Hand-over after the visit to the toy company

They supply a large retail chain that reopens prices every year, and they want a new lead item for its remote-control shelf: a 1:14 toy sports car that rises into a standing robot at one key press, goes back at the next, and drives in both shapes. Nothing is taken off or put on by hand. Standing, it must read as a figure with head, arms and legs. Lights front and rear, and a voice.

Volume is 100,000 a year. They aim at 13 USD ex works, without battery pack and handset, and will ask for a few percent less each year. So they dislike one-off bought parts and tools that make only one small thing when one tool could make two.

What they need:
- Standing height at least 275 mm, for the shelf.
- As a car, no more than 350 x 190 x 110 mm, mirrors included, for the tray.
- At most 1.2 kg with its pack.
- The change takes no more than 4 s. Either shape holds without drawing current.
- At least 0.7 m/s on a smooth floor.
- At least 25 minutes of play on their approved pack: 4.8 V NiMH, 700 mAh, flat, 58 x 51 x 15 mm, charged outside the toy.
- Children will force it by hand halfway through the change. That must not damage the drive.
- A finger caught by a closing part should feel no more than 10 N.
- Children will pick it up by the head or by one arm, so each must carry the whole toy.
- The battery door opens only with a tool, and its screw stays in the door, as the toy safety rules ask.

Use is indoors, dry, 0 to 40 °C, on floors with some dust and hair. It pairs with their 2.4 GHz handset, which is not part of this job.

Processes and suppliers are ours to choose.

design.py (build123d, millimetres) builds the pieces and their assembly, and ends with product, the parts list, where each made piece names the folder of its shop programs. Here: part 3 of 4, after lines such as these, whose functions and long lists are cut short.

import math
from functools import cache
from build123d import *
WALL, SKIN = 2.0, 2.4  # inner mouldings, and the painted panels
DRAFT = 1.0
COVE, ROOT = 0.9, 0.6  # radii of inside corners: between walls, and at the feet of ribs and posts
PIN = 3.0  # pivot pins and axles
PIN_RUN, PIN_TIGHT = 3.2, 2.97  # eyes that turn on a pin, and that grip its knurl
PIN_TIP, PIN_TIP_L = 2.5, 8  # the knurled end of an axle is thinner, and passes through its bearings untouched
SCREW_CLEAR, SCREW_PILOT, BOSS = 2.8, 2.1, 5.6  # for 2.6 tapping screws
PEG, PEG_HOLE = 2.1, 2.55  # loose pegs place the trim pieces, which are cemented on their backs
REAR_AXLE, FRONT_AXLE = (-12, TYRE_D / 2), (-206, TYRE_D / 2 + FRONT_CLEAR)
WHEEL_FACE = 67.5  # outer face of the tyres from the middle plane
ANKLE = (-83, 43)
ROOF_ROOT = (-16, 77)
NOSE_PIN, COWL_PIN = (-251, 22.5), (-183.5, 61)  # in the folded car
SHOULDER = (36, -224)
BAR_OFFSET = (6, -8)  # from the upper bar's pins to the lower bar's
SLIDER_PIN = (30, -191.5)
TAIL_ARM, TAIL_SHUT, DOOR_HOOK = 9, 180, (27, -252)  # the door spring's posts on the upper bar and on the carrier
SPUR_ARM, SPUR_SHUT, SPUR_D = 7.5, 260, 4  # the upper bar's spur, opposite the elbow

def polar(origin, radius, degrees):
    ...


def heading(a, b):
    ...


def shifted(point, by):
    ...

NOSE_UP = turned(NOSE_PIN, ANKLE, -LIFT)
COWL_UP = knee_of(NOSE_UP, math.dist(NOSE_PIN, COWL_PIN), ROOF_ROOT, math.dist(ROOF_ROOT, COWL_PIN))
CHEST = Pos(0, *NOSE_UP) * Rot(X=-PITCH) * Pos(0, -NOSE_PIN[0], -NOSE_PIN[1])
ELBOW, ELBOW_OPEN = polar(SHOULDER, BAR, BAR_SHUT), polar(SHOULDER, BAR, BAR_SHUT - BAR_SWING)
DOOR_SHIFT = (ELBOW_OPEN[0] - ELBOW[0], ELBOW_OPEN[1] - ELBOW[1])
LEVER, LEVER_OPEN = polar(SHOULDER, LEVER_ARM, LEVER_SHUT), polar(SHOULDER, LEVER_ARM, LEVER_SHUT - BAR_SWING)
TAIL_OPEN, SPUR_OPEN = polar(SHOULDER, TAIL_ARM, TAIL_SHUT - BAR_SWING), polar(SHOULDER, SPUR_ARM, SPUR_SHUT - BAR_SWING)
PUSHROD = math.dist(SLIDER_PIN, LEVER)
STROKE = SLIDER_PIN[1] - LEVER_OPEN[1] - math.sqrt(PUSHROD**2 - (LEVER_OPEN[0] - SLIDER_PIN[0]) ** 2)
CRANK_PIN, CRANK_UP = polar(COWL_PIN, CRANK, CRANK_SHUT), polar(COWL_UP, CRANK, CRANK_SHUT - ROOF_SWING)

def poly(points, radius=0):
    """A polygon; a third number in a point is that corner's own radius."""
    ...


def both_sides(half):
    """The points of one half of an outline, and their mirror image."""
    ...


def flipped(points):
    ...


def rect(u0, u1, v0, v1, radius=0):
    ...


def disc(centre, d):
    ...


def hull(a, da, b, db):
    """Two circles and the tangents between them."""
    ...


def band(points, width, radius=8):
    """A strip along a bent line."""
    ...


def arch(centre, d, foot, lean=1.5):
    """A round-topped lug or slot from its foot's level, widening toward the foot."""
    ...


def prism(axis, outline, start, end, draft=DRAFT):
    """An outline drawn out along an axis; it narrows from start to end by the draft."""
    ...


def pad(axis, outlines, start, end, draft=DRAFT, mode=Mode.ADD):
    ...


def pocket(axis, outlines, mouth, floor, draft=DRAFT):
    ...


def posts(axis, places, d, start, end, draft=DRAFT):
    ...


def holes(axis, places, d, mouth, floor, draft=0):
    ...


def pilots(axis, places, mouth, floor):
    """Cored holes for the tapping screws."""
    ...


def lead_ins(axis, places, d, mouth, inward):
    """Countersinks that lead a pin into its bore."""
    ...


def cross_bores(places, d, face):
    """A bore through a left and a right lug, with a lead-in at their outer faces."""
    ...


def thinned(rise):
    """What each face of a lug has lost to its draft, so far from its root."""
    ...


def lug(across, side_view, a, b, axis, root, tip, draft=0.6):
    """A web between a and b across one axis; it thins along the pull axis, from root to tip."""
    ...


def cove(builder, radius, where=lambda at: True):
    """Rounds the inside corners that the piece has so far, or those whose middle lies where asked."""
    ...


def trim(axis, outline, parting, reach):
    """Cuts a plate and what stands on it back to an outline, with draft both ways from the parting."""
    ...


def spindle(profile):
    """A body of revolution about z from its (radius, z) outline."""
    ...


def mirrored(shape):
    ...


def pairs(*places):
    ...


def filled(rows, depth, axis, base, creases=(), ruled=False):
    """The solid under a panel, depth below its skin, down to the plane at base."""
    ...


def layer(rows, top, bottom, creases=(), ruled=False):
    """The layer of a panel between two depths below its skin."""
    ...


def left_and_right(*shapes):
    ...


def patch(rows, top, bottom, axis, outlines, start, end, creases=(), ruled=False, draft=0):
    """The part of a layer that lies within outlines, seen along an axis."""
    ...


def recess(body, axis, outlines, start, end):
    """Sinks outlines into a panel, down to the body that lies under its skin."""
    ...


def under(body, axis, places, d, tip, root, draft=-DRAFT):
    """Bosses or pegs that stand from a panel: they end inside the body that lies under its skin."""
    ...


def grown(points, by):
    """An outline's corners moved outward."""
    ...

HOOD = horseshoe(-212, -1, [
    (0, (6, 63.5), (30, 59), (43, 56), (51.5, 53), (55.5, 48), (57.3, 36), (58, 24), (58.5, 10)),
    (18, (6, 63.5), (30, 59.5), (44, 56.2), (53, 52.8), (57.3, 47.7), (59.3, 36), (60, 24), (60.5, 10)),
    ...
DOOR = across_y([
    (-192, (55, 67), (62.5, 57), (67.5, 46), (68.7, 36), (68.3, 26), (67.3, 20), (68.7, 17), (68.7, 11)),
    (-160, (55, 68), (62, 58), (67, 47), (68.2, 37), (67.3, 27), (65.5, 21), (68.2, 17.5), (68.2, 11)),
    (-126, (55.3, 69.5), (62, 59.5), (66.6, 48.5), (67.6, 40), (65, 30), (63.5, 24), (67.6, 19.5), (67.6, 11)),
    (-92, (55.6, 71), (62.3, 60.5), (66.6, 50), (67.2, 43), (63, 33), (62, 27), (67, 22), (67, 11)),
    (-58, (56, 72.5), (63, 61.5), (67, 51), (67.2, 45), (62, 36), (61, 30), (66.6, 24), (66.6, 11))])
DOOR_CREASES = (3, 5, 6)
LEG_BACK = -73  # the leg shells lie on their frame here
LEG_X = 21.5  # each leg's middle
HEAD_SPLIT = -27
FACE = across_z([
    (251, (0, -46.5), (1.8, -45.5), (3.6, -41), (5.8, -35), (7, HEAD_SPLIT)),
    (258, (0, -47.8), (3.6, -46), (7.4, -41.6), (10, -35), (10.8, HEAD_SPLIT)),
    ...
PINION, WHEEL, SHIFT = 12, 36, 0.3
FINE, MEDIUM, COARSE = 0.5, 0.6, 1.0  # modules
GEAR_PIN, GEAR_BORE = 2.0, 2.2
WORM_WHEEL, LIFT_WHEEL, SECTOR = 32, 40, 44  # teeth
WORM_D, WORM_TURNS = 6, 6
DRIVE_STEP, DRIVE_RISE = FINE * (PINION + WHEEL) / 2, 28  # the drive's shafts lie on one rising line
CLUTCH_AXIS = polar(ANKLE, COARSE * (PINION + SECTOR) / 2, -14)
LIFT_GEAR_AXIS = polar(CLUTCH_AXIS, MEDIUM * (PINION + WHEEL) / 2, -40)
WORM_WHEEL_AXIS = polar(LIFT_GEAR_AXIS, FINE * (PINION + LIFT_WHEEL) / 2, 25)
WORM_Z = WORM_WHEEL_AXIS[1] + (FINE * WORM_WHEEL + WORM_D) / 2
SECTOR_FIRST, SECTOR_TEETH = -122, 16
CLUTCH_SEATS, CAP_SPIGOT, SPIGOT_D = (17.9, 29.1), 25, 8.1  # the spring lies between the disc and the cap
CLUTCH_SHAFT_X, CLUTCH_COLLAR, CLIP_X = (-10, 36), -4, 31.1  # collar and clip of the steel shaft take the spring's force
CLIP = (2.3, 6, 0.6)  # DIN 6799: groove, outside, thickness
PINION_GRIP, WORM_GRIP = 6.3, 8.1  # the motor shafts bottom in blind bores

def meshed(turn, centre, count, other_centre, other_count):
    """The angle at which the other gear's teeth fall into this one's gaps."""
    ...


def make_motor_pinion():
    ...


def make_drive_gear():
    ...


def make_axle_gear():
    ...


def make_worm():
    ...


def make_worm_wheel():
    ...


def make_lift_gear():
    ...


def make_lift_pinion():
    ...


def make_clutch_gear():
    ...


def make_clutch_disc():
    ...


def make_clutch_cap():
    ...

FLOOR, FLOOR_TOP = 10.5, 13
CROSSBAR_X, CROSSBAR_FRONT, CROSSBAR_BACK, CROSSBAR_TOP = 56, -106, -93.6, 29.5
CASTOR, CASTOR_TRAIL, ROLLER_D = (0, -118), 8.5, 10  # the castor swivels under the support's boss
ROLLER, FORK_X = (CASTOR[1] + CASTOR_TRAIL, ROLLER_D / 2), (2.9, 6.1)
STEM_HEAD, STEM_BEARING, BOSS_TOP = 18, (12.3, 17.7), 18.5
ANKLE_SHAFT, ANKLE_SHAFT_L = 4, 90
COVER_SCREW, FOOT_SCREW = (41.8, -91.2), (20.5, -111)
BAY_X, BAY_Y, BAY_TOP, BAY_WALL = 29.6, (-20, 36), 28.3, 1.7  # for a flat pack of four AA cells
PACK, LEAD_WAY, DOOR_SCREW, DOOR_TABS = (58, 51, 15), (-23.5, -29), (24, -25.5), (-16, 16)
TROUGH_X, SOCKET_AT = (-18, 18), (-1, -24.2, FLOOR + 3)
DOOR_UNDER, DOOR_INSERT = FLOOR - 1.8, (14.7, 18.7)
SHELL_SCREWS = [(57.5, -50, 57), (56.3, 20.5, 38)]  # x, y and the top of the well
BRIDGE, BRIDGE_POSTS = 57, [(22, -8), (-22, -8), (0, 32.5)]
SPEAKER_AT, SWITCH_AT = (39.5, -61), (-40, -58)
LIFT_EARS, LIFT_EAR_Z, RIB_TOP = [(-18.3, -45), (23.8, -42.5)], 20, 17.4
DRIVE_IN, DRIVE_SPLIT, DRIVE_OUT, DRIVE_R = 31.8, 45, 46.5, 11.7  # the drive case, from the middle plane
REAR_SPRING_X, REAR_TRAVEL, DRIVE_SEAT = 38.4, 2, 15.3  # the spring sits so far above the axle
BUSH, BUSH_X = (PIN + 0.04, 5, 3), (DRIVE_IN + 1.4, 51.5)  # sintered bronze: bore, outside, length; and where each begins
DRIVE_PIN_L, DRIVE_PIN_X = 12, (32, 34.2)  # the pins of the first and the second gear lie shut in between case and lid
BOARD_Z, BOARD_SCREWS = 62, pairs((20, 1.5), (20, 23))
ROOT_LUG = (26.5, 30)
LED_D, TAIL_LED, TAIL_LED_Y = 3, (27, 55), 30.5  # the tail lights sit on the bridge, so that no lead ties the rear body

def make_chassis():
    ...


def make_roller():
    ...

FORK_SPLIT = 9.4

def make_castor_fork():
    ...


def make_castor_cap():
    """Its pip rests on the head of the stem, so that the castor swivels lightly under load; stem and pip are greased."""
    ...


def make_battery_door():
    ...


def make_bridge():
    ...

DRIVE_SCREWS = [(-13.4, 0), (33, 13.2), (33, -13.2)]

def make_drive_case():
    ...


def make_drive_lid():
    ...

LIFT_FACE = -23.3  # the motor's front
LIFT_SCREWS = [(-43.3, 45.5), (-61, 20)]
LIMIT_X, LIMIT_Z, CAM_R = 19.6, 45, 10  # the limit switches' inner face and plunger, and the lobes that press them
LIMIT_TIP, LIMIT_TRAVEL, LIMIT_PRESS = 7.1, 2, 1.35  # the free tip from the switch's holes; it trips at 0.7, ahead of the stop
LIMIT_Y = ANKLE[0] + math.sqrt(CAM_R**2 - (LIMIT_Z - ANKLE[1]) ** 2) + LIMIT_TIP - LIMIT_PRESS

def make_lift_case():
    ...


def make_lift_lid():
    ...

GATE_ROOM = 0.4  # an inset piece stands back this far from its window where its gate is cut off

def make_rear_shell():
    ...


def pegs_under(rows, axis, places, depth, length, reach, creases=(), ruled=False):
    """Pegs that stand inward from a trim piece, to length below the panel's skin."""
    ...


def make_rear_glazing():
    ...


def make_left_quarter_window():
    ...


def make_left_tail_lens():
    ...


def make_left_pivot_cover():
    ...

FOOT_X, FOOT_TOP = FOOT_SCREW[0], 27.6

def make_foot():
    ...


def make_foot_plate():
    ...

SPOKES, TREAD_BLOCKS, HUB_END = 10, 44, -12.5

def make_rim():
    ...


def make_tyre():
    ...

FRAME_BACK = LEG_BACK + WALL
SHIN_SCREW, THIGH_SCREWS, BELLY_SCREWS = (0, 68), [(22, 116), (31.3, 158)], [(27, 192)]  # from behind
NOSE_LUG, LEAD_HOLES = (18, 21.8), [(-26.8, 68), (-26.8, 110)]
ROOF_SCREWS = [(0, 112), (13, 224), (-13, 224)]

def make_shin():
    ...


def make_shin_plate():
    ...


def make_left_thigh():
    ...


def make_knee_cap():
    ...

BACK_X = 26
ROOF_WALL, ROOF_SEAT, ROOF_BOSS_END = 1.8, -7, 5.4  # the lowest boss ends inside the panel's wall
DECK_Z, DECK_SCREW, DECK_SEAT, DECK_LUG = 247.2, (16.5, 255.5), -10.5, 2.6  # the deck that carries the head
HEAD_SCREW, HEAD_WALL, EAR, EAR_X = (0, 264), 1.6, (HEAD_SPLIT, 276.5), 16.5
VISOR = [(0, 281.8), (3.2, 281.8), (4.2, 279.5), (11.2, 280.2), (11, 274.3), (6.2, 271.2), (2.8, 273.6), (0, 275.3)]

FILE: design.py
def make_visor():
    outline = both_sides([(x, min(z, VISOR[0][1] - GATE_ROOM)) for x, z in VISOR])
    with BuildPart() as visor:
        add(patch(FACE, 0.3, HEAD_WALL + 0.2, "y", poly(grown(outline, -0.12)), -50, HEAD_SPLIT - 3, draft=0.6))
    return visor.part


def make_ear():
    with BuildPart() as ear:
        add(spindle([(0, 3.1), (3, 3.1), (3.3, 2.5), (4.4, 2.5), (4.8, 3.1), (6.3, 2.8), (7.5, 1.4), (7.6, 0), (3, 0), (3, -2.3), (2.7, -2.6), (1.7, -2.6), (1.6, 1.2), (0, 1.2)]))
    return ear.part


# ---- Chest, drawn in the folded car
LOWER_BAR_Z, UPPER_BAR_Z, CARRIER_Z, SLIDER_Z, PUSHROD_Z = (41.4, 44.3), (44.5, 48), (48.2, 50.2), (50.3, 53.5), (54.2, 56.2)
POST, POST_EYE = 5.2, 5.45  # moulded posts that links turn on
SLIDER_GUIDE, HOOD_SCREWS, HOOD_SEAT = (26.9, -217), [(41.5, -240.5), (41.5, -195.5)], 53.2
SHOULDER_TOP, HOOK_Z, HOOK_COLLAR = 55, (40, 41.4), 6.4  # the bars' trunnions end here; the door springs' hooks lie here
DOOR_STOP, DOOR_LEDGE = 38.1, 44.7  # the shut door's finger lies on the carrier's ledge and butts on its stay
HINGE_FACES = {  # the pins go in from outside, until their heads meet these faces
    "root": ROOT_LUG[1] - thinned(ROOF_ROOT[1] - BRIDGE - 1.8), "cowl": BACK_X + 4 - thinned(COWL_PIN[1] - CARRIER_Z[1]),
    "nose": NOSE_LUG[1] - thinned(NOSE_UP[0] - LEG_BACK), "crank": 6.6 - thinned(CRANK_UP[0] + 11)}
LOWER_SHOULDER, LOWER_ELBOW = shifted(SHOULDER, BAR_OFFSET), shifted(ELBOW, BAR_OFFSET)
HOOD_HEM = [(-280, 0), (-280, 21), (-266, 20.3), (-237.7, 16.5), (-236.5, 37, 30), (-227, 53, 22), (-206, 60, 30), (-184, 52.8), (-157, 67), (-157, 80), (-140, 80), (-140, 0)]
HOOD_NOTCH = [(0, -245.3), (13, -245, 5), (20.8, -229, 20), (22, -205), (24.5, -190.3), (39.5, -190.3), (50.8, -179.5), (55, -164), (55, -140), (0, -140)]
HOOD_REBATE = [(14.5, -249.5, 6), (32.3, -198.7, 12), (44, -186)]
GRILLE = [(0, 48), (15, 48.3), (29, 49.5, 2), (32, 47, 2), (29, 40.7, 3), (15.8, 35.3, 3), (11.7, 24.6), (0, 24.4)]
GRILLE_PEGS, GRILLE_SLATS = [(20, 43), (6, 29)], 19
HEADLAMP, HEAD_LED, HEAD_LED_Y = [(33.3, 44.6, 0.5), (47.5, 44.4, 8), (54.5, 47.3, 8), (59.3, 51.9, 0.5), (48, 50.3, 20), (33, 48, 0.5)], (47, 47.3), -245
BUMPER_SEAM = [(60.5, 51), (58.3, 45), (52.8, 42.3), (40, 39), (33.5, 32.8), (30.3, 22.3)]


def make_hood():
    front = -280, -225
    cheek = [(31.6, 14), (34.6, 32.2), (40.6, 38), (53.3, 41.2), (59.3, 44.2), (61.5, 44.2), (61.5, 14)]
    line = [(40.2, -254.5), (45.7, -231.5), (49.3, -202), (51.5, -184)]
    with BuildPart() as hood:
        add(layer(HOOD, 0, SKIN))
        add(patch(HOOD, -1, 0.8, "y", [poly(cheek), poly(flipped(cheek))], -228, -272, draft=0.6))
        pocket("x", poly(HOOD_HEM), -80, 80, 0)
        pocket("z", poly(both_sides(HOOD_NOTCH)), 80, 0, 0)
        add(patch(HOOD, -1, 0.9, "z", poly(both_sides(HOOD_REBATE)), 80, 50), mode=Mode.SUBTRACT)
        add(patch(HOOD, -1, 0.4, "z", [band(line, 0.8, 30), band(flipped(line), 0.8, 30)], 80, 50), mode=Mode.SUBTRACT)  # bonnet seams
        add(patch(HOOD, -1, 0.25, "z", [rect(s * 57, s * 62, -184, -172, 2) - rect(s * 57.6, s * 61.4, -183.3, -172.7, 1.5) for s in (1, -1)], 80, 55), mode=Mode.SUBTRACT)  # filler flaps
        add(patch(HOOD, -2, 0.8, "y", [band(BUMPER_SEAM, 1.4, 4), band(flipped(BUMPER_SEAM), 1.4, 4), rect(-28.5, 28.5, 21.7, 23.1)], *front), mode=Mode.SUBTRACT)
        add(patch(HOOD, -1, 1, "y", poly(grown(both_sides(GRILLE), 0.5)), *front), mode=Mode.SUBTRACT)
        pocket("y", [poly(HEADLAMP), poly(flipped(HEADLAMP))], -266, -228, 0.6)
        holes("y", pairs(*GRILLE_PEGS), PEG_HOLE, -280, -255)
        core = filled(HOOD, 1.2, "z", 5)
        add(under(core, "z", pairs(HOOD_SCREWS[0]), BOSS, CARRIER_Z[1], 80) + under(core, "z", pairs(HOOD_SCREWS[1]), BOSS, HOOD_SEAT, 80))
        for place, seat, depth in zip(HOOD_SCREWS, (CARRIER_Z[1], HOOD_SEAT), (6.6, 10.5)):
            pilots("z", pairs(place), seat, seat + depth)
            lead_ins("z", pairs(place), SCREW_PILOT, seat, 1)
    return hood.part


def make_grille():
    front, outline = (-280, -225), both_sides(GRILLE)
    field = poly([p[:2] for p in grown(outline, -1.5)])
    slots = [(field & rect(x - 0.7, x + 0.7, 20, 55)).face() for x in (2.8 * (k - GRILLE_SLATS // 2) for k in range(GRILLE_SLATS))]
    with BuildPart() as grille:
        add(patch(HOOD, -0.7, 0.9, "y", poly(outline), *front))
        add(pegs_under(HOOD, "y", pairs(*GRILLE_PEGS), 0.5, 3, front))
        add(patch(HOOD, -1.2, -0.4, "y", poly(grown(outline, -0.1)) - poly([p[:2] for p in grown(outline, -1.2)]), *front))  # bead
        recess(filled(HOOD, -0.15, "z", 5), "y", slots, *front)
        add(patch(HOOD, -0.5, 0.3, "y", [(field & rect(-40, 40, z, z + 0.9)).face() for z in range(28, 47, 3)], *front))  # cross bars
    return grille.part

@cache
def make_left_head_lens():
    """It fills its window, and has a socket behind it for a 3 mm LED."""
    with BuildPart() as lens:
        add(patch(HOOD, -0.3, SKIN, "y", poly(grown(HEADLAMP, -0.12)), -266, -230.5, draft=0.6))
        add(under(filled(HOOD, 1, "z", 5), "y", [HEAD_LED], 4.7, HEAD_LED_Y, -266, -0.6))
        holes("y", [HEAD_LED], LED_D + 0.05, HEAD_LED_Y, HEAD_LED_Y - 4.4)
    return lens.part


def hook_posts(places, root):
    """The hook of a door spring lies between a collar and the flange of a screw."""
    posts("z", places, HOOK_COLLAR, root, HOOK_Z[1], 0.6)
    posts("z", places, POST, HOOK_Z[1], HOOK_Z[0], 0)
    pilots("z", places, HOOK_Z[0], HOOK_Z[0] + 6.6)


def make_chest_carrier():
    low, top = CARRIER_Z
    plan = [(20, -256), (31, -255.6, 3), (34, -252), (37.5, -243.8), (45, -243.8, 2), (46.4, -235), (46.4, -229, 2), (41, -224), (39.6, -220), (34.5, -218), (34.5, -205), (45.8, -199, 3), (45.8, -194),
            (DOOR_LEDGE, -192), (DOOR_LEDGE, -183, 1), (37, -181.5), (32, -179.7), (BACK_X + 0.2, -179.7), (BACK_X + 0.2, -191), (22.8, -194), (22.8, -200), (20.6, -205), (20.6, -234), (14, -246.8)]
    shoulders = pairs(SHOULDER, LOWER_SHOULDER)
    with BuildPart() as carrier:
        pad("z", rect(-50, 50, -260, -175), low, top)
        nose = poly([(-255.3, low), (NOSE_PIN[0] - 3.7, NOSE_PIN[1] - 3.7, 3.5), (NOSE_PIN[0] + 3.6, NOSE_PIN[1] - 3.7, 3.5), (-246.9, low)])
        add(left_and_right(lug("x", nose, NOSE_LUG[0] - 4.2, NOSE_LUG[0] - 0.1, "z", low, 15)))
        pad("z", rect(-15, 15, -253, -251), low, 38)
        # stays carry the cowl lugs' load to the hood, and ribs that of the arms to the nose lugs
        add(left_and_right(prism("z", band([(28, -183.5), (DOOR_STOP - 1.3, -183.5), (DOOR_STOP - 1.3, -194.5)], 2.6, 1.2), top, 58, 0.6),
                           prism("z", band([(16, DOOR_HOOK[1]), (32, DOOR_HOOK[1]), (35.6, -241), (35.6, -235)], 1.9, 2), low, HOOK_Z[1] + 0.6, 0.6)))
        cove(carrier, ROOT, lambda at: low - 0.01 < at.Z < top + 0.01)
        trim("z", poly(both_sides(plan)), low, 35)
        add(left_and_right(lug("x", arch(COWL_PIN, 6.8, top, 1), BACK_X + 0.2, BACK_X + 4, "z", top, 66),
                           prism("z", band([SHOULDER, LOWER_SHOULDER], 2), top, SHOULDER_TOP - 1), prism("z", band([LOWER_SHOULDER, (34, -238), (33.6, -246)], 1.9, 2), top, 52.8)))
        cross_bores([NOSE_PIN], PIN_RUN, NOSE_LUG[0] - 0.1 - thinned(low - NOSE_PIN[1]))
        cross_bores([COWL_PIN], PIN_TIGHT, HINGE_FACES["cowl"])
        posts("z", shoulders, 8.4, top, SHOULDER_TOP, 0.6)
        holes("z", shoulders, POST_EYE, low, SHOULDER_TOP, 0.5)
        lead_ins("z", shoulders, POST_EYE - 0.2, low, 1)
        hook_posts(pairs(DOOR_HOOK), low)
        # the slider's guides
        pad("z", [rect(s * 20.7, s * 22.1, -233, -206) for s in (1, -1)], top, SLIDER_Z[1] - 0.8)
        posts("z", pairs(SLIDER_GUIDE), POST, top, SLIDER_Z[1] + 0.15)
        pilots("z", pairs(SLIDER_GUIDE), SLIDER_Z[1] + 0.15, low)
        posts("z", pairs(HOOD_SCREWS[1]), 8.2, top, HOOD_SEAT)
        holes("z", pairs(HOOD_SCREWS[1]), 5.4, low, HOOD_SEAT - WALL)
        holes("z", pairs(*HOOD_SCREWS), SCREW_CLEAR, low, HOOD_SEAT)
    return carrier.part


def make_slider():
    low, top = SLIDER_Z
    y, (gx, gy), (px, py) = CRANK_PIN[0], SLIDER_GUIDE, SLIDER_PIN
    plan = [(25.9, y - 3.5), (25.9, py + 4.2), (px + 3.7, py + 3.7, 3), (px + 3.7, py - 4, 3), (31.6, py - 6.5), (31.6, gy - 5, 3), (22.3, gy - 5, 3), (22.3, y - 7.5)]
    rail = poly([(22.3, y - 3.5), (25.9, y - 3.5), (25.9, py + 4.2), (25.4, py + 2), (25.4, py - 6.6), (22.3, py - 6.6)])
    with BuildPart() as slider:
        pad("z", poly(both_sides(plan)), low, top)
        for reach, end in ((22.3, 45), (23, 55.6)):  # the cross bar stands on edge
            pad("z", rect(-reach, reach, y - 7.5, y - 3.5), low, end, 0.6)
        add(left_and_right(prism("z", rail, low, 56.3, 0.6)))
        for end in (48, 57):  # the face that the crank pin runs on
            pad("z", rect(-3.1, 3.1, y - 5.2, y - PIN / 2), low, end, 0.5)
        pocket("z", rect(-1.6, 1.6, y - 6.4, y - 4.5, 0.8), 45, 53.6)
        pocket("z", [hull((s * gx, gy), POST_EYE, (s * gx, gy + STROKE), POST_EYE) for s in (1, -1)], low, top, 0)
        posts("z", pairs(SLIDER_PIN), 6.8, top, PUSHROD_Z[0] - 0.1)
        posts("z", pairs(SLIDER_PIN), POST, top, PUSHROD_Z[1] + 0.15, 0)
        pilots("z", pairs(SLIDER_PIN), PUSHROD_Z[1] + 0.15, low)
    return slider.part


def make_pushrod():
    ends = [(0, 0), (PUSHROD, 0)]
    with BuildPart() as rod:
        pad("z", rect(0, PUSHROD, -3.2, 3.2), *PUSHROD_Z)
        posts("z", ends, 8.2, *PUSHROD_Z)
        holes("z", ends, POST_EYE, *PUSHROD_Z)
    return rod.part


# The bars are drawn open; they are cranked to pass inside the front wheels when they fold.
def trunnion(place, floor):
    """It turns in the carrier, and the flange of a screw keeps it there."""
    posts("z", [place], POST, UPPER_BAR_Z[1], SHOULDER_TOP + 0.15, 0.5)
    pilots("z", [place], SHOULDER_TOP + 0.15, floor)


def elbow_eye(place, low):
    holes("z", [place], PIN_RUN, low, UPPER_BAR_Z[1])
    lead_ins("z", [place], PIN_RUN - 0.3, low, 1)


@cache
def make_left_upper_bar():
    low, top = UPPER_BAR_Z
    crank = (53, -203.5)
    with BuildPart() as bar:
        pad("z", band([SHOULDER, crank, (72, -195.5), (90, -199.5), ELBOW_OPEN], 8.6), low, top)
        pad("z", [hull(SHOULDER, 9, LEVER_OPEN, 8), poly([SHOULDER, shifted(LEVER_OPEN, (3, 0)), shifted(crank, (2, -2))])], low, top)
        posts("z", [ELBOW_OPEN], 8.8, low, top)
        pad("z", hull(SHOULDER, 8.6, TAIL_OPEN, 6.8), low, top - 0.8)
        hook_posts([TAIL_OPEN], low)
        # the spur's pad slides under the carrier, and holds the arm level against its weight and its spring; it is greased with the trunnions
        pad("z", hull(SHOULDER, 8, SPUR_OPEN, SPUR_D + 0.6), low, top)
        posts("z", [SPUR_OPEN], SPUR_D, top, CARRIER_Z[0])
        posts("z", [LEVER_OPEN], 6.8, top, PUSHROD_Z[0] - 0.1)
        posts("z", [LEVER_OPEN], POST, top, PUSHROD_Z[1] + 0.15, 0)
        pilots("z", [LEVER_OPEN], PUSHROD_Z[1] + 0.15, low + 2)
        trunnion(SHOULDER, low + 2)
        elbow_eye(ELBOW_OPEN, low)
    return bar.part


@cache
def make_left_lower_bar():
    low, top = LOWER_BAR_Z
    elbow = shifted(ELBOW_OPEN, BAR_OFFSET)
    with BuildPart() as bar:
        pad("z", band([LOWER_SHOULDER, (53.5, -214.8), (60, -202.5), (73, -198), (88, -201.5), (100, -205.5), elbow], 8), low, top)
        posts("z", [LOWER_SHOULDER, elbow], 8.2, low, UPPER_BAR_Z[1])
        trunnion(LOWER_SHOULDER, low + 2)
        elbow_eye(elbow, low)
    return bar.part


# ---- Doors, drawn shut
DOOR_EDGE = [(-177, 14), (-177, 40), (-183.5, 51.3), (-159, 64), (-66.5, 68.3, 1), (-65.8, 61, 6), (-73.2, 45), (-79.8, 42), (-92, 30), (-92, 14, 1)]
DOOR_SEAT = 57  # bracket and fist lie on bosses that end here
BRACKET_SCREWS, FIST_SCREWS = [(-137, 42), (-124, 42)], [(-169.5, 22.5), (-169.5, 32.5)]
MIRROR_FOOT, MIRROR_SWEEP, MIRROR_KEY = (60.5, -142, 59.5), 25, both_sides([(0, -1.5), (2.5, -1.35), (2.5, 1.35), (0, 1.5)])
WELL_R, WELL_TOP, FIST_FACE = 28, (40, 54), 42
FRONT_PIVOT, FRONT_TRAVEL, ARM_X = shifted(FRONT_AXLE, (12, 0)), 2, (47, 54.8)
FRONT_SPRING_X, FRONT_SPRING_Z = 50.3, (FRONT_AXLE[1] + 4, FRONT_AXLE[1] + 13)
FINGER_Y, FINGER_TOP, HEEL_Y = (-189, -185.6), 54.4, (-99, -97.4)  # the spring draws the shut door onto a finger in front and a heel behind
DOOR_HANG = 0.8  # the door hangs so far down in the play of its joints when its finger lies on the ledge


@cache
def make_left_door():
    form = DOOR_CREASES, False
    trim = [(-160, 62), (-66, 66), (-66, 70), (-160, 66)]
    scoop = [(-164, 28), (-110, 30.5), (-105, 34), (-119, 36.5)]
    with BuildPart() as door:
        add(patch(DOOR, 0, SKIN, "x", poly(DOOR_EDGE), 52, 72, *form, draft=DRAFT))
        add(patch(DOOR, -0.6, 1, "x", (poly(trim) & poly(grown(DOOR_EDGE, -0.3))).face(), 45, 80, *form))  # belt moulding
        add(patch(DOOR, -1, 1, "x", poly(scoop), 45, 80, *form), mode=Mode.SUBTRACT)
        core = filled(DOOR, 1, "x", 40, *form)
        add(prism("x", rect(-176, -93, 14.1, 15.9), 68, 61) & core)  # sill flange
        heel = poly([(CROSSBAR_X - 0.25, 27.5), (CROSSBAR_X - 0.22, 24), (62, 17.5), (68, 17.5), (68, 28)])  # slides down the end of the crossbar
        add(lug("y", heel, *HEEL_Y, "x", 68, CROSSBAR_X - 1) & core)
        pocket("x", disc(FRONT_AXLE, 2 * WELL_R + 4.2), 45, 80, 0)
        add(under(core, "x", BRACKET_SCREWS + FIST_SCREWS, BOSS, DOOR_SEAT, 80))
        pilots("x", BRACKET_SCREWS + FIST_SCREWS, DOOR_SEAT, DOOR_SEAT + 6.8)
        pocket("x", poly([shifted(p, MIRROR_FOOT[1:]) for p in grown(MIRROR_KEY, 0.05)]), 50, 70, 0)
    return door.part


@cache
def make_left_bracket():
    low, top = LOWER_BAR_Z[0] - 0.2, UPPER_BAR_Z[1] + 0.2
    jaw = poly([(45.8, -140), (45.8, -153.5, 3), (53, -163.2, 4), (64, -163.2), (64, -140)])
    with BuildPart() as bracket:
        add([prism("z", jaw, 30, 60, 0) & prism("x", rect(-163, -143, low - 2.4, top + 2.4), DOOR_SEAT, end, 0.6) for end in (45, 62)])
        pocket("x", rect(-170, -145.2, low - 0.15, top + 0.15), 45, 60.2, 0.5)
        pad("x", poly([(-144, 39.3), (-140, 37.5), (-119, 37.5, 3), (-119, 46.5, 3), (-136, 49.5), (-144, 49.5)]), DOOR_SEAT, DOOR_SEAT - WALL)
        holes("x", BRACKET_SCREWS, SCREW_CLEAR, DOOR_SEAT, DOOR_SEAT - WALL)
        holes("z", [ELBOW, LOWER_ELBOW], PIN_TIGHT, 30, 60)
        lead_ins("z", [ELBOW, LOWER_ELBOW], PIN_TIGHT - 0.2, low - 2.4, 1)
    return bracket.part


@cache
def make_left_fist():
    y, z = FRONT_AXLE
    at = lambda *points: [(y + a, z + b, *r) for a, b, *r in points]
    hand = [*at((-16.5, -13.5, 2), (-20.5, -7, 3), (-19, 8.5, 4), (-11, 12.5, 4), (6, 12.5, 4), (16, 10)), *(polar(FRONT_AXLE, WELL_R + 1, a) for a in (14, -4, -24))]
    fan, top_fan = (poly([FRONT_AXLE, *(polar(FRONT_AXLE, 60, a) for a in angles)]) for angles in ((-28, 15, WELL_TOP[0] + 1), WELL_TOP))
    head, ledge = FRONT_SPRING_Z[1], CARRIER_Z[1]
    with BuildPart() as fist:
        pad("x", poly(hand), 46.6, FIST_FACE, 2)
        pocket("x", poly(grown([p[:2] for p in hand], -1.8), 1), 46.6, FIST_FACE + 1.8)
        # knuckles, fingers, back of the hand, thumb and cuff
        rows = [z - 11.5 + k * 4.8 for k in range(4)]
        pad("x", [rect(y - 19 + abs(k - 1.5), y - 14.6, row, row + 3.8, 1) for k, row in enumerate(rows)], FIST_FACE, FIST_FACE - 1.4, 10)
        pad("x", [rect(y - 14, y - 10.8, row, row + 3.8, 1) for row in rows], FIST_FACE, FIST_FACE - 1.9, 10)
        pad("x", [poly(at((-9.5, -7.5), (7, -7), (9, 7), (-9.5, 8.5)), 1.5), rect(y - 8, y + 14, z - 11.6, z - 8.9, 1)], FIST_FACE, FIST_FACE - 1, 10)
        pad("x", [band(at((-6, 6.3), (6, 5.5), (5, -5.5)), 1.2, 1.5), rect(y + 17, y + 20, z - 10.6, z + 7.6, 1)], FIST_FACE, FIST_FACE - 1.8, 10)
        holes("x", [FRONT_AXLE], 5.6, FIST_FACE - 2, FIST_FACE + 2)
        # wheel well with its inner wall, and its flange on the door
        wheel_room = prism("x", disc(FRONT_AXLE, 2 * WELL_R), 68, 43, 0.6)
        add([prism("x", disc(FRONT_AXLE, 2 * WELL_R + 4) & fan, DOOR_SEAT, end, 0.6) - wheel_room for end in (DOOR_LEDGE + 0.3, 68)])
        add([prism("x", disc(FRONT_AXLE, 2 * WELL_R + 4.4) & top_fan, 46.6, end, 0.6) - wheel_room for end in (DOOR_LEDGE + 0.3, 68)])  # its top carries the finger
        wall = poly([*at((15, 8.6), (28, 5)), polar(FRONT_AXLE, WELL_R + 1, 25), polar(FRONT_AXLE, WELL_R + 1, 40), polar(FRONT_AXLE, WELL_R + 1, 53), *at((15.6, 21), (20, 15, 4))])
        pad("x", wall, 46.6, DOOR_LEDGE + 0.3, 0)
        sole = ledge + DOOR_HANG
        finger = poly([(46.6, ledge), (DOOR_LEDGE + 0.5, ledge + 0.02), (DOOR_LEDGE, sole), (DOOR_LEDGE - 1.2, sole + 0.02), (DOOR_STOP, sole + 2.2), (DOOR_STOP, FINGER_TOP - 0.2), (46.6, FINGER_TOP)])
        add(lug("y", finger, *FINGER_Y, "x", 46.6, DOOR_STOP - 1))
        add(prism("x", poly([(-180, 17), (-165, 18, 3), (-165, 36.5, 3), (-180, 37)]), DOOR_SEAT, DOOR_SEAT - WALL) - wheel_room)
        holes("x", FIST_SCREWS, SCREW_CLEAR, DOOR_SEAT, DOOR_SEAT - WALL)
        # pivot, stop and spring seat of the suspension arm
        posts("x", [FRONT_PIVOT], 7, FIST_FACE + 1, ARM_X[0] - 0.1)
        posts("x", [FRONT_PIVOT], POST + 0.1, ARM_X[0] - 0.1, ARM_X[1] + 0.15, 0.5)
        pilots("x", [FRONT_PIVOT], ARM_X[1] + 0.15, FIST_FACE + 1.8)
        pad("x", rect(y - 2.5, y + 2.5, z - 6, z - 3.93), FIST_FACE + 1, 52.5, 0.5)
        pad("x", poly([(y - 3.9, head - 3), (y - 2.45, head - 3), (y - 2.45, head - 0.05), (y + 2.45, head - 0.05), (y + 2.45, head - 3), (y + 3.9, head - 3), (y + 3.9, head + 1.7), (y - 3.9, head + 1.7)]), FIST_FACE + 1, ARM_X[1], 0.5)
        pad("x", rect(y - 4, y + 4, head - 1.5, head + 1.8), 46.6, FIST_FACE + 1)
        pad("x", rect(y - 0.8, y + 0.8, head - 5, head + 0.5), FIST_FACE + 1, FRONT_SPRING_X - 2.4)
    return fist.part


@cache
def make_left_front_arm():
    y, z = FRONT_AXLE
    inner, outer = ARM_X
    foot, head = FRONT_SPRING_Z
    with BuildPart() as arm:
        pad("x", [disc(FRONT_AXLE, 8.1), disc(FRONT_PIVOT, 8.5), rect(y, FRONT_PIVOT[0], z - 1.3, z + 1.3)], outer, inner, 0.5)
        pad("x", poly([(y - 3.7, z + 1), (y + 3.7, z + 1), (y + 3.7, foot + 1.6), (y + 2.45, foot + 1.6), (y + 2.45, foot + 0.04), (y - 2.45, foot + 0.04), (y - 2.45, foot + 1.6), (y - 3.7, foot + 1.6)]), outer, inner, 0.5)
        pad("x", rect(y - 1.6, y + 0.6, z + 2, head - FRONT_TRAVEL), outer, FRONT_SPRING_X + 2.5)  # keeps the spring in, and stops the bump
        holes("x", [FRONT_AXLE], PIN_RUN, inner, outer)
        holes("x", [FRONT_AXLE], 5.4, inner, inner + 2.1)
        holes("x", [FRONT_PIVOT], POST_EYE + 0.05, inner, outer)
    return arm.part


@cache
def make_left_mirror():
    """Soft, so that it bends aside in a crash. Drawn straight along x from its foot, the glass toward +y; the key leans by the sweep."""
    ribs = [(6, 5.6, 1.5, 2), (9, 6, 3.6, 4.8), (14, 6.6, 4.6, 6), (20, 7.4, 3.8, 5), (24.5, 8, 1.6, 2)]  # x, z, half height, depth
    rows = [[(x, -depth * math.sin(math.radians(a)), z + half * math.cos(math.radians(a))) for a in range(0, 181, 30)] for x, z, half, depth in ribs]
    with BuildPart() as glass:
        add(filled([[(x + 0.03 * y * ((k == len(rows) - 1) - (k == 0)), y, z) for x, y, z in row] for k, row in enumerate(rows)], 0, "y", 0))
        pocket("y", poly([(9.5, 3.8), (15, 3.5), (21.5, 6), (21.5, 9.2), (15, 9.9), (9.5, 8.2)], 1.2), 0, -1.9, 12)
        pad("y", poly([(2.1, -1.5), (6, 0, 3), (11, 3.2), (8.6, 8.2), (4.4, 3.4, 3), (0.6, 1.9)]), 0, -3.6, 6)
        add(prism("x", poly(MIRROR_KEY), -3.6, 3, 0).rotate(Axis.Z, -MIRROR_SWEEP) & prism("y", rect(-9, 2.9, -3, 3), -4, 6, 2))
    return glass.part


def make_right_quarter_window():
    return mirrored(make_left_quarter_window())


def make_right_tail_lens():
    return mirrored(make_left_tail_lens())


def make_right_pivot_cover():
    return mirrored(make_left_pivot_cover())


def make_right_thigh():
    return mirrored(make_left_thigh())


def make_right_head_lens():
    return mirrored(make_left_head_lens())


def make_right_upper_bar():
    return mirrored(make_left_upper_bar())


def make_right_lower_bar():
    return mirrored(make_left_lower_bar())


def make_right_door():
    return mirrored(make_left_door())


def make_right_bracket():
    return mirrored(make_left_bracket())


def make_right_fist():
    return mirrored(make_left_fist())


def make_right_front_arm():
    return mirrored(make_left_front_arm())


def make_right_mirror():
    return mirrored(make_left_mirror())


# ---- Steel pins and springs
HINGE_PIN_L, PIVOT_PIN_L, STUB_PIN_L, PIN_HEAD = 8, 12, 14, (5, 1)
AXLE_TIP = WHEEL_FACE + HUB_END + PIN_TIP_L
AXLE_COLLAR, AXLE_TAIL = 38, 5  # the axle gear is pressed up to the collar; the plain tail runs in the inner bush
CLUTCH_SPRING = dict(wire=1.3, outer=11, active_coils=4, free_length=19.7, fitted_length=CLUTCH_SEATS[1] - CLUTCH_SEATS[0])
# A door spring is wound tight, and pulls with 6.4 N shut and 10.8 N open; its hooks then bear 670 to 1130 MPa.
# Its lengths are between the posts, and its hooks are left undrawn
DOOR_SPRING = dict(wire=0.7, outer=7, active_coils=18, initial_tension=2, free_length=13.5, fitted_length=math.dist(DOOR_HOOK, TAIL_OPEN) - HOOK_COLLAR)
REAR_SPRING = dict(wire=0.5, outer=5.6, active_coils=9, free_length=23, fitted_length=BRIDGE - REAR_AXLE[1] - DRIVE_SEAT)
FRONT_SPRING = dict(wire=0.4, outer=4.6, active_coils=6, free_length=12.5, fitted_length=FRONT_SPRING_Z[1] - FRONT_SPRING_Z[0])


def pin_profile(length, stepped=False, tail=0, high=PIN_HEAD[1]):
    """A headed pin; the head bears on z = 0, the shank points to -z, and a tail may stand beyond the head.
    Its knurl stands 0.1 proud, passes through no bearing, and is left undrawn"""
    r, tip, head = PIN / 2, (PIN_TIP if stepped else PIN) / 2, PIN_HEAD[0] / 2
    step = [(tip, PIN_TIP_L - length - 0.2), (r, PIN_TIP_L - length + 0.2)] if stepped else []
    end = [(r, high), (r, tail - 0.5), (r - 0.3, tail), (0, tail)] if tail else [(0, high)]
    return [(0, -length), (tip - 0.3, -length), (tip, 0.5 - length), *step, (r, 0), (head, 0), (head, high - 0.3), (head - 0.3, high), *end]


STUB_PROFILE = pin_profile(STUB_PIN_L, stepped=True)
AXLE_PROFILE = pin_profile(AXLE_TIP - AXLE_COLLAR, stepped=True, tail=AXLE_TAIL, high=0.8)
CLUTCH_PROFILE = pin_profile(CLUTCH_SHAFT_X[1] - CLUTCH_COLLAR, tail=CLUTCH_COLLAR - CLUTCH_SHAFT_X[0])
CLIP_GROOVE = (CLUTCH_COLLAR - CLIP_X - CLIP[2], CLUTCH_COLLAR - CLIP_X + 0.04)


def headed_pin(profile):
    with BuildPart() as pin:
        add(spindle(profile))
    return pin.part


def make_hinge_pin():
    return headed_pin(pin_profile(HINGE_PIN_L))


def make_pivot_pin():
    return headed_pin(pin_profile(PIVOT_PIN_L))


def make_stub_pin():
    """Knurled at the tip; hinge and pivot pins are knurled under the head."""
    return headed_pin(STUB_PROFILE)


def make_rear_axle():
    return headed_pin(AXLE_PROFILE)


def make_clutch_shaft():
    with BuildPart() as shaft:
        add(spindle(CLUTCH_PROFILE))
        pocket("z", disc((0, 0), PIN + 1) - disc((0, 0), CLIP[0]), *CLIP_GROOVE, 0)
    return shaft.part


def coil(spring):
    with BuildPart() as tube:
        pad("z", disc((0, 0), spring["outer"]) - disc((0, 0), spring["outer"] - 2 * spring["wire"]), 0, spring["fitted_length"], 0)
    return tube.part


def make_clutch_spring():
    return coil(CLUTCH_SPRING)


def make_rear_spring():
    return coil(REAR_SPRING)


def make_front_spring():
    return coil(FRONT_SPRING)


def make_door_spring():
    return coil(DOOR_SPRING)


BOARD_PLAN, BOARD_T = both_sides([(30.4, -2.5), (30.4, -11), (37, -11), (37, 16.5), (23, 28)]), 1.6
# The sockets stand where the rear body leaves room for their leads. Each has two poles along y: JST XH for the power, JST PH for the rest.
SOCKETS = {"folded limit": (34, -5.6), "speaker": (32.3, 1.8), "left motor": (26.4, 9), "lift motor": (32.3, 9), "standing limit": (-31.2, 1.8), "power": (-33, -6.3),
           "headlights": (-25.3, 1.8), "right motor": (-25.3, 9), "tail lights": (-31.2, 9)}
PH, XH = (2, 8), (2.5, 9.8)  # pitch, and height with the plug in


def make_board():
    with BuildPart() as board:
        pad("z", poly(BOARD_PLAN), 0, BOARD_T, 0)
        holes("z", BOARD_SCREWS, SCREW_CLEAR, 0, BOARD_T)
    return board.part


# ---- Bought parts
MOTOR_130, MOTOR_260, MOTOR_BOSS = (20.1, 15.1, 25), (24.2, 18.3, 27), 6.1  # can, flats, length
CAPTIVE_M, CAPTIVE = 3, (2.2, 10, 4)  # the battery door's screw: size; waist, length, thread


def motor_can(d, flats, length):
    section = lambda less: disc((0, 0), d - less) & rect(-d, d, -(flats - less) / 2, (flats - less) / 2)
    with BuildPart() as motor:
        pad("z", section(0), 0, 5 - length, 0)
        fillet(motor.faces().sort_by(Axis.Z)[-1].edges(), 0.9)
        pad("z", section(0.6), 5 - length, -length, 0)
        fillet(motor.faces().sort_by(Axis.Z)[0].edges(), 0.6)
        posts("z", [(0, 0)], MOTOR_BOSS, -length - 1.5, 1.6, 0)
        pad("z", [rect(s * d * 0.33 - 0.2, s * d * 0.33 + 0.2, -1, 1) for s in (1, -1)], -length, -length - 3, 0)
        holes("z", [(0, 0)], GEAR_PIN + 0.04, 1.6, -length + 1)
    return motor.part


def dowel(d, length, start=0):
    with BuildPart() as pin:
        posts("z", [(0, 0)], d, start, start + length, 0)
        chamfer(pin.edges().filter_by(GeomType.CIRCLE), 0.1 * d)
    return pin.part


def make_bush():
    bore, outside, length = BUSH
    with BuildPart() as bush:
        pad("z", disc((0, 0), outside) - disc((0, 0), bore), 0, length, 0)
        chamfer(bush.faces().sort_by(SortBy.AREA)[-1].edges().filter_by(GeomType.CIRCLE), 0.25)
    return bush.part


def tapping_screw(length, flange=0):
    """2.6 mm pan head with a cross recess; flange is the diameter of its washer."""
    head = [(flange / 2, 0), (flange / 2, 0.6), (2.45, 0.6)] if flange else [(2.45, 0)]
    with BuildPart() as screw:
        add(spindle([(0, -length), (0.25, -length), (1.3, 2.08 - length), (1.3, 0), *head, (2.45, 1.25), (1.65, 2.16), (0, 2.16)]))
        pocket("z", [rect(-1.3, 1.3, -0.3, 0.3), rect(-0.3, 0.3, -1.3, 1.3)], 2.16, 1, 0)
    return screw.part


def make_led():
    with BuildPart() as led:
        add(spindle([(0, 0), (1.9, 0), (1.9, 1), (LED_D / 2, 1), (LED_D / 2, 5.16, 1.45), (0, 5.16)]))
        pad("z", [rect(s * 1, s * 1.5, -0.25, 0.25) for s in (1, -1)], 0, -4, 0)
    return led.part


def make_pack():
    wide, long, high = PACK
    with BuildPart() as pack:
        pad("y", rect(-wide / 2, wide / 2, 0, high, high / 2 - 0.3), 0, long, 0)
        fillet(pack.faces().filter_by(Axis.Y).edges(), 1)
    return pack.part


def make_battery_socket():
    with BuildPart() as socket:
        pad("z", rect(-3.9, 3.9, -3, 3), 0, -10, 0)
        pad("z", rect(-2.9, 2.9, -2.3, 2.3), -10, -17, 0)
        pocket("z", [rect(-2.8, 2.8, -2.1, 2.1), rect(-0.8, 0.8, 0, 3)], 0, -7.5, 0)
    return socket.part


def make_battery_plug():
    with BuildPart() as plug:
        pad("z", [rect(-2.81, 2.81, -2.11, 2.11), rect(-0.7, 0.7, 0, 2.9)], -7.5, 7, 0)
        pad("x", poly([(2.9, 1.5), (2.9, 3), (3.9, 3), (3.9, 7), (4.8, 7), (4.8, -4), (3.1, -4), (3.1, 1.5)]), -1.5, 1.5, 0)  # latch
    return plug.part


def make_lamp_socket():
    with BuildPart() as socket:
        pad("z", rect(-2, 2, -2.8, 2.8), 0, -8, 0)
        pocket("z", [rect(-1.5, 1.5, -2.1, 2.1), rect(0, 2, -0.5, 0.5)], 0, -3, 0)
    return socket.part


def make_lamp_plug():
    with BuildPart() as plug:
        pad("z", [rect(-1.51, 1.51, -2.11, 2.11), rect(0, 1.9, -0.4, 0.4)], -3, 1.5, 0)
    return plug.part


def make_captive_screw():
    waist, length, thread = CAPTIVE
    with BuildPart() as screw:
        add(spindle([(0, -length), (1.2, -length), (1.5, 0.3 - length), (1.5, thread - length), (waist / 2, thread - length), (waist / 2, 0), (2.8, 0), (2.8, 1.4), (1.9, 2.4), (0, 2.4)]))
        pocket("z", [rect(-1.5, 1.5, -0.35, 0.35), rect(-0.35, 0.35, -1.5, 1.5)], 2.4, 1, 0)
    return screw.part


def make_insert():
    with BuildPart() as insert:
        pad("z", disc((0, 0), 4) - disc((0, 0), 3), 0, DOOR_INSERT[0] - DOOR_INSERT[1], 0)
    return insert.part


def make_clip():
    groove, outside, thick = CLIP
    with BuildPart() as clip:
        pad("z", disc((0, 0), outside) - disc((0, 0), groove) - poly([(0, -0.97), (0.7, -0.97), (4, -1.7), (4, 1.7), (0.7, 0.97), (0, 0.97)]), 0, thick, 0)
    return clip.part


def make_speaker():
    with BuildPart() as speaker:
        add(spindle([(0, -1.2), (4.8, -2), (11, -0.5), (12, -0.6), (12, 0), (14, 0), (14, -1.1), (11.7, -1.1), (11.4, -3.1), (6.75, -3.1), (6.75, -5, 0.5), (0, -5)]))
        pad("z", rect(-2.6, 2.6, -10.7, -7.1), -3.1, -3.8, 0)  # solder pads
    return speaker.part


def make_switch_body():
    with BuildPart() as body:
        pad("z", rect(-6.35, 6.35, -3.45, 3.45), 0, 8, 0)
        pocket("z", rect(-4.1, 4.1, -1.6, 1.6), 8, 7, 0)
        pad("z", [rect(x - 0.6, x + 0.6, -0.2, 0.2) for x in (-4.7, 0, 4.7)], 0, -3.2, 0)
    return body.part


def make_switch_lever():
    with BuildPart() as lever:
        pad("z", rect(-4, 0, -1.5, 1.5), 7.05, 12, 0)
    return lever.part


def make_limit_switch():
    with BuildPart() as case:
        pad("z", rect(-6.4, 6.4, -1.5, 5, 0.4), 0, 5.8, 0)
        holes("z", pairs((3.25, 0)), 2, 0, 5.8)
        holes("y", [(-1.5, 2.9)], 1.7, 5, 3.8 - LIMIT_TRAVEL)
        pad("y", [rect(x - 0.25, x + 0.25, 2.3, 3.5) for x in (-5.08, 0, 5.08)], -1.5, -5, 0)
    return case.part


def make_limit_plunger():
    with BuildPart() as plunger:
        posts("y", [(-1.5, 2.9)], 1.6, 3.8, LIMIT_TIP, 0)
        fillet(plunger.edges().group_by(Axis.Y)[-1], 0.5)
    return plunger.part


# ---- Where the pieces stand
SIDES = {"left": 1, "right": -1}
DRIVE_SHAFTS = [polar(REAR_AXLE, k * DRIVE_STEP, DRIVE_RISE) for k in range(4)]  # from the axle to the motor
DRIVE_GEAR_X = [41, 37.3, 33.7, 33.6]
PINION_TURN = meshed(SECTOR_FIRST, ANKLE, SECTOR, CLUTCH_AXIS, PINION)
LIFT_GEAR_TURN = meshed(PINION_TURN, CLUTCH_AXIS, WHEEL, LIFT_GEAR_AXIS, PINION)
WORM_WHEEL_TURN = meshed(LIFT_GEAR_TURN, LIFT_GEAR_AXIS, LIFT_WHEEL, WORM_WHEEL_AXIS, PINION)
WORM_START = WORM_WHEEL_AXIS[0] + WORM_TURNS * math.pi * FINE / 2
DRIVE_SHAFT_L, LIFT_SHAFT_L = 32, 39
WORM_TURN = 90 - (WORM_WHEEL_TURN - 90) * WORM_WHEEL
SLIDER_OPEN = shifted(SLIDER_PIN, (0, -STROKE))


def facing(at, way):
    """A place whose z points along way."""
    return Plane(at, x_dir=(0, 1, 0) if way[0] else (1, 0, 0), z_dir=way).location


def on_x(x, centre, side=1, turn=0):
    """A place on a cross axis; its z points to that side, and its x is turned up from +y."""
    return Plane((x, *centre), x_dir=(0, *polar((0, 0), 1, turn)), z_dir=(side, 0, 0)).location


def drive_turn(shaft):
    return DRIVE_RISE if shaft == 0 else meshed(drive_turn(shaft - 1), DRIVE_SHAFTS[shaft - 1], WHEEL, DRIVE_SHAFTS[shaft], PINION)


def on_shaft(side, shaft):
    return on_x(side * DRIVE_GEAR_X[shaft], DRIVE_SHAFTS[shaft], side, drive_turn(shaft))


def door_at(side):
    return CHEST * Pos(side * DOOR_SHIFT[0], DOOR_SHIFT[1])


def point(place, *at):
    return list((place * Pos(*at)).position)


UP, DOWN, FORE, AFT = (0, 0, 1), (0, 0, -1), (0, -1, 0), (0, 1, 0)
BOTH = (1, -1)
DRIVES = [on_x(0, REAR_AXLE, s, DRIVE_RISE) for s in BOTH]
DRIVE_MOTORS = [place * Pos(3 * DRIVE_STEP, 0, DRIVE_IN) for place in DRIVES]
WHEELS = [*(on_x(s * WHEEL_FACE, REAR_AXLE, s) for s in BOTH), *(door_at(s) * on_x(s * WHEEL_FACE, FRONT_AXLE, s) for s in BOTH)]
LIFT_MOTOR = facing((0, LIFT_FACE, WORM_Z), FORE)
LIMITS = [on_x(x, (LIMIT_Y, LIMIT_Z + 1.5), 1, 90) for x in (-LIMIT_X - 5.8, LIMIT_X)]  # standing, folded
SWITCH = facing((*SWITCH_AT, FLOOR_TOP + 8), DOWN)
SOCKET = on_x(SOCKET_AT[0], SOCKET_AT[1:])
LAMP_SOCKET = CHEST * on_x(-3, (-255.7, CARRIER_Z[0] - 2.8))
SPEAKER = facing((*SPEAKER_AT, 14), DOWN)

LEDS = [*(CHEST * facing((s * HEAD_LED[0], HEAD_LED_Y + 1, HEAD_LED[1]), FORE) for s in BOTH), *(facing((s * TAIL_LED[0], TAIL_LED_Y - 1, TAIL_LED[1]), AFT) for s in BOTH)]
MIRRORS = [door_at(s) * Pos(s * MIRROR_FOOT[0], *MIRROR_FOOT[1:]) * Rot(Z=s * MIRROR_SWEEP) for s in BOTH]
PUSHRODS = [CHEST * Pos(*a) * Rot(Z=heading(a, b)) for a, b in zip(pairs(SLIDER_OPEN), pairs(LEVER_OPEN))]
DOOR_SPRINGS = [CHEST * Pos(*a, sum(HOOK_Z) / 2) * Rot(Z=heading(a, b)) * Rot(Y=90) * Pos(Z=HOOK_COLLAR / 2) for a, b in zip(pairs(DOOR_HOOK), pairs(TAIL_OPEN))]
HINGES = {name: [on_x(s * HINGE_FACES[name], axis, s) for s in BOTH] for name, axis in (("root", ROOF_ROOT), ("cowl", COWL_UP), ("nose", NOSE_UP))}
PINS = {
    "roller": [on_x(FORK_X[1] - thinned(FORK_SPLIT - ROLLER[1]), ROLLER)],
    "crank": [on_x(HINGE_FACES["crank"], CRANK_UP)],
    "left door": [door_at(1) * facing((*p, LOWER_BAR_Z[0] - 2.6), DOWN) for p in (ELBOW, LOWER_ELBOW)],
    "right door": [door_at(-1) * facing((*p, LOWER_BAR_Z[0] - 2.6), DOWN) for p in flipped([ELBOW, LOWER_ELBOW])]}
STUBS = {
    "castor": [Pos(*CASTOR, STEM_HEAD)],
    "front axle": [door_at(s) * on_x(s * (AXLE_TIP - STUB_PIN_L), FRONT_AXLE, -s) for s in BOTH]}
SCREWS = {
    "feet": [facing((*p, 16 - WALL), DOWN) for p in pairs(FOOT_SCREW)],
    "covers": [facing((*p, CROSSBAR_TOP - WALL), DOWN) for p in pairs(COVER_SCREW)],
    "shell": [facing((*p, top - WALL), DOWN) for x, y, top in SHELL_SCREWS for p in pairs((x, y))],
    "bridge": [Pos(*p, BRIDGE + 1.8) for p in BRIDGE_POSTS],
    "board": [Pos(*p, BOARD_Z + BOARD_T) for p in BOARD_SCREWS],
    "lift feet": [Pos(*p, LIFT_EAR_Z + WALL) for p in LIFT_EARS],
    "lift case": [on_x(-WALL, p, -1) for p in LIFT_SCREWS],
    "left drive": [DRIVES[0] * Pos(*p, DRIVE_OUT) for p in DRIVE_SCREWS],
    "right drive": [DRIVES[1] * Pos(*p, DRIVE_OUT) for p in DRIVE_SCREWS],
    "legs": [facing((x, FRAME_BACK, z), AFT) for x, z in pairs((LEG_X, SHIN_SCREW[1]), *THIGH_SCREWS, *BELLY_SCREWS)],
    "roof": [facing((x, ROOF_SEAT - WALL, z), FORE) for x, z in ROOF_SCREWS],
    "deck": [facing((x, DECK_SEAT - DECK_LUG, z), FORE) for x, z in pairs(DECK_SCREW)],
    "hood": [CHEST * facing((*p, z), DOWN) for at, z in zip(HOOD_SCREWS, (CARRIER_Z[0], HOOD_SEAT - WALL)) for p in pairs(at)],
    **{f"{name} door": [door_at(s) * on_x(s * (DOOR_SEAT - WALL), p, -s) for p in BRACKET_SCREWS + FIST_SCREWS] for name, s in SIDES.items()}}
KEEPERS = {
    "guides": [CHEST * Pos(*p, SLIDER_Z[1] + 0.15) for p in pairs(SLIDER_GUIDE)],
    "slider": [CHEST * Pos(*p, PUSHROD_Z[1] + 0.15) for p in pairs(SLIDER_OPEN)],
    "levers": [CHEST * Pos(*p, PUSHROD_Z[1] + 0.15) for p in pairs(LEVER_OPEN)],
    "upper shoulders": [CHEST * Pos(*p, SHOULDER_TOP + 0.15) for p in pairs(SHOULDER)],
    "lower shoulders": [CHEST * Pos(*p, SHOULDER_TOP + 0.15) for p in pairs(LOWER_SHOULDER)],
    "hooks": [CHEST * facing((*p, HOOK_Z[0]), DOWN) for p in pairs(DOOR_HOOK)],
    "tails": [CHEST * facing((*p, HOOK_Z[0]), DOWN) for p in pairs(TAIL_OPEN)],
    "front arms": [door_at(s) * on_x(s * (ARM_X[1] + 0.15), FRONT_PIVOT, s) for s in BOTH]}


def every(table):
    return [place for places in table.values() for place in places]


def numbered(name, table):
    """The names of the copies in each row of a table of places."""
    count = iter(range(1, len(every(table)) + 1))
    return {row: [f"{name}-{next(count)}" for _ in places] for row, places in table.items()}


if __name__ == "__main__":
    rim, tyre, foot, foot_plate = make_rim(), make_tyre(), make_foot(), make_foot_plate()
    shin, shin_plate, knee_cap, ear, pushrod = make_shin(), make_shin_plate(), make_knee_cap(), make_ear(), make_pushrod()
    drive_case, drive_lid, drive_gear, axle_gear, pinion = make_drive_case(), make_drive_lid(), make_drive_gear(), make_axle_gear(), make_motor_pinion()
    hinge_pin, pin, stub, axle, rear_spring, front_spring = make_hinge_pin(), make_pivot_pin(), make_stub_pin(), make_rear_axle(), make_rear_spring(), make_front_spring()
    drive_motor, drive_shaft = motor_can(*MOTOR_130), dowel(GEAR_PIN, DRIVE_SHAFT_L, DRIVE_GEAR_X[3] + PINION_GRIP - DRIVE_IN - DRIVE_SHAFT_L)
    short_pin, long_pin, screw, keeper = dowel(GEAR_PIN, DRIVE_PIN_L), dowel(GEAR_PIN, 30), tapping_screw(8), tapping_screw(6, 7)
    led, bush, limit_switch, plunger, door_spring = make_led(), make_bush(), make_limit_switch(), make_limit_plunger(), make_door_spring()
    assembly = Compound(children=[
        Pos() * make_chassis(),  # Chassis-1
        on_x(0, ROLLER) * make_roller(),  # Roller-1
        Pos() * make_castor_fork(),  # Castor fork-1
        Pos(*CASTOR) * make_castor_cap(),  # Castor cap-1
        *[Pos(s * FOOT_X) * foot for s in BOTH],  # Foot
        *[Pos(s * FOOT_X) * foot_plate for s in BOTH],  # Foot plate
        Pos() * make_left_pivot_cover(),  # Left pivot cover-1
        Pos() * make_right_pivot_cover(),  # Right pivot cover-1
        Pos() * make_rear_shell(),  # Rear shell-1
        Pos() * make_rear_glazing(),  # Rear glazing-1
        Pos() * make_left_quarter_window(),  # Left quarter window-1
        Pos() * make_right_quarter_window(),  # Right quarter window-1
        Pos() * make_left_tail_lens(),  # Left tail lens-1
        Pos() * make_right_tail_lens(),  # Right tail lens-1
        Pos() * make_bridge(),  # Bridge-1
        Pos() * make_battery_door(),  # Battery door-1
        facing((*DOOR_SCREW, DOOR_UNDER), DOWN) * make_captive_screw(),  # Battery screw-1
        Pos(*DOOR_SCREW, DOOR_INSERT[1]) * make_insert(),  # Battery screw insert-1
        Pos(0, 0, BOARD_Z) * make_board(),  # Main board-1
        Pos(0, BAY_Y[0] + 0.1, FLOOR_TOP) * make_pack(),  # Battery pack-1
        SOCKET * make_battery_socket(),  # Battery socket-1
        SOCKET * make_battery_plug(),  # Battery plug-1
        LAMP_SOCKET * make_lamp_socket(),  # Lamp socket-1
        LAMP_SOCKET * make_lamp_plug(),  # Lamp plug-1
        SPEAKER * make_speaker(),  # Speaker-1
        SWITCH * make_switch_body(),  # Power switch-1
        SWITCH * make_switch_lever(),  # Power switch lever-1
        *[place * led for place in LEDS[:2]],  # Headlight LED
        *[place * led for place in LEDS[2:]],  # Tail light LED
        *[place * drive_case for place in DRIVES],  # Drive case
        *[place * drive_lid for place in DRIVES],  # Drive lid
        *[place * Pos(Z=x) * bush for place in DRIVES for x in BUSH_X],  # Axle bush
        *[place * drive_motor for place in DRIVE_MOTORS],  # Drive motor
        *[place * drive_shaft for place in DRIVE_MOTORS],  # Drive motor shaft
        *[on_shaft(s, 3) * pinion for s in BOTH],  # Motor pinion
        *[on_shaft(s, k) * drive_gear for s in BOTH for k in (2, 1)],  # Drive gear
        *[on_x(s * x, DRIVE_SHAFTS[k], s) * short_pin for s in BOTH for k, x in zip((2, 1), DRIVE_PIN_X)],  # Drive gear pin
        *[on_shaft(s, 0) * axle_gear for s in BOTH],  # Axle gear
        *[on_x(s * AXLE_COLLAR, REAR_AXLE, -s) * axle for s in BOTH],  # Rear axle
        *[Pos(s * REAR_SPRING_X, REAR_AXLE[0], REAR_AXLE[1] + DRIVE_SEAT) * rear_spring for s in BOTH],  # Rear spring
        *[place * rim for place in WHEELS],  # Rim
        *[place * tyre for place in WHEELS],  # Tyre
        Pos() * make_lift_case(),  # Lift case-1
        Pos() * make_lift_lid(),  # Lift lid-1
        LIFT_MOTOR * motor_can(*MOTOR_260),  # Lift motor-1
        LIFT_MOTOR * dowel(GEAR_PIN, LIFT_SHAFT_L, LIFT_FACE - WORM_START + WORM_GRIP - LIFT_SHAFT_L),  # Lift motor shaft-1
        facing((0, WORM_START, WORM_Z), FORE) * Rot(Z=WORM_TURN) * make_worm(),  # Worm-1
        on_x(0, WORM_WHEEL_AXIS, 1, WORM_WHEEL_TURN) * make_worm_wheel(),  # Worm wheel-1
        on_x(0, LIFT_GEAR_AXIS, 1, LIFT_GEAR_TURN) * make_lift_gear(),  # Lift gear-1
        *[on_x(-12, axis) * long_pin for axis in (WORM_WHEEL_AXIS, LIFT_GEAR_AXIS)],  # Lift gear pin
        on_x(0, CLUTCH_AXIS, 1, PINION_TURN) * make_lift_pinion(),  # Lift pinion-1
        on_x(0, CLUTCH_AXIS, 1, PINION_TURN) * make_clutch_gear(),  # Clutch gear-1
        on_x(0, CLUTCH_AXIS, 1, PINION_TURN) * make_clutch_disc(),  # Clutch disc-1
        on_x(CLUTCH_SEATS[0], CLUTCH_AXIS) * make_clutch_spring(),  # Clutch spring-1
        on_x(0, CLUTCH_AXIS, 1, PINION_TURN) * make_clutch_cap(),  # Clutch cap-1
        on_x(CLUTCH_COLLAR, CLUTCH_AXIS, -1) * make_clutch_shaft(),  # Clutch shaft-1
        on_x(CLIP_X, CLUTCH_AXIS, 1, -90) * make_clip(),  # Clutch clip-1
        *[place * limit_switch for place in LIMITS],  # Limit switch
        *[place * Pos(0, -press) * plunger for place, press in zip(LIMITS, (LIMIT_PRESS, 0))],  # Limit plunger
        on_x(-ANKLE_SHAFT_L / 2, ANKLE) * dowel(ANKLE_SHAFT, ANKLE_SHAFT_L),  # Ankle shaft-1
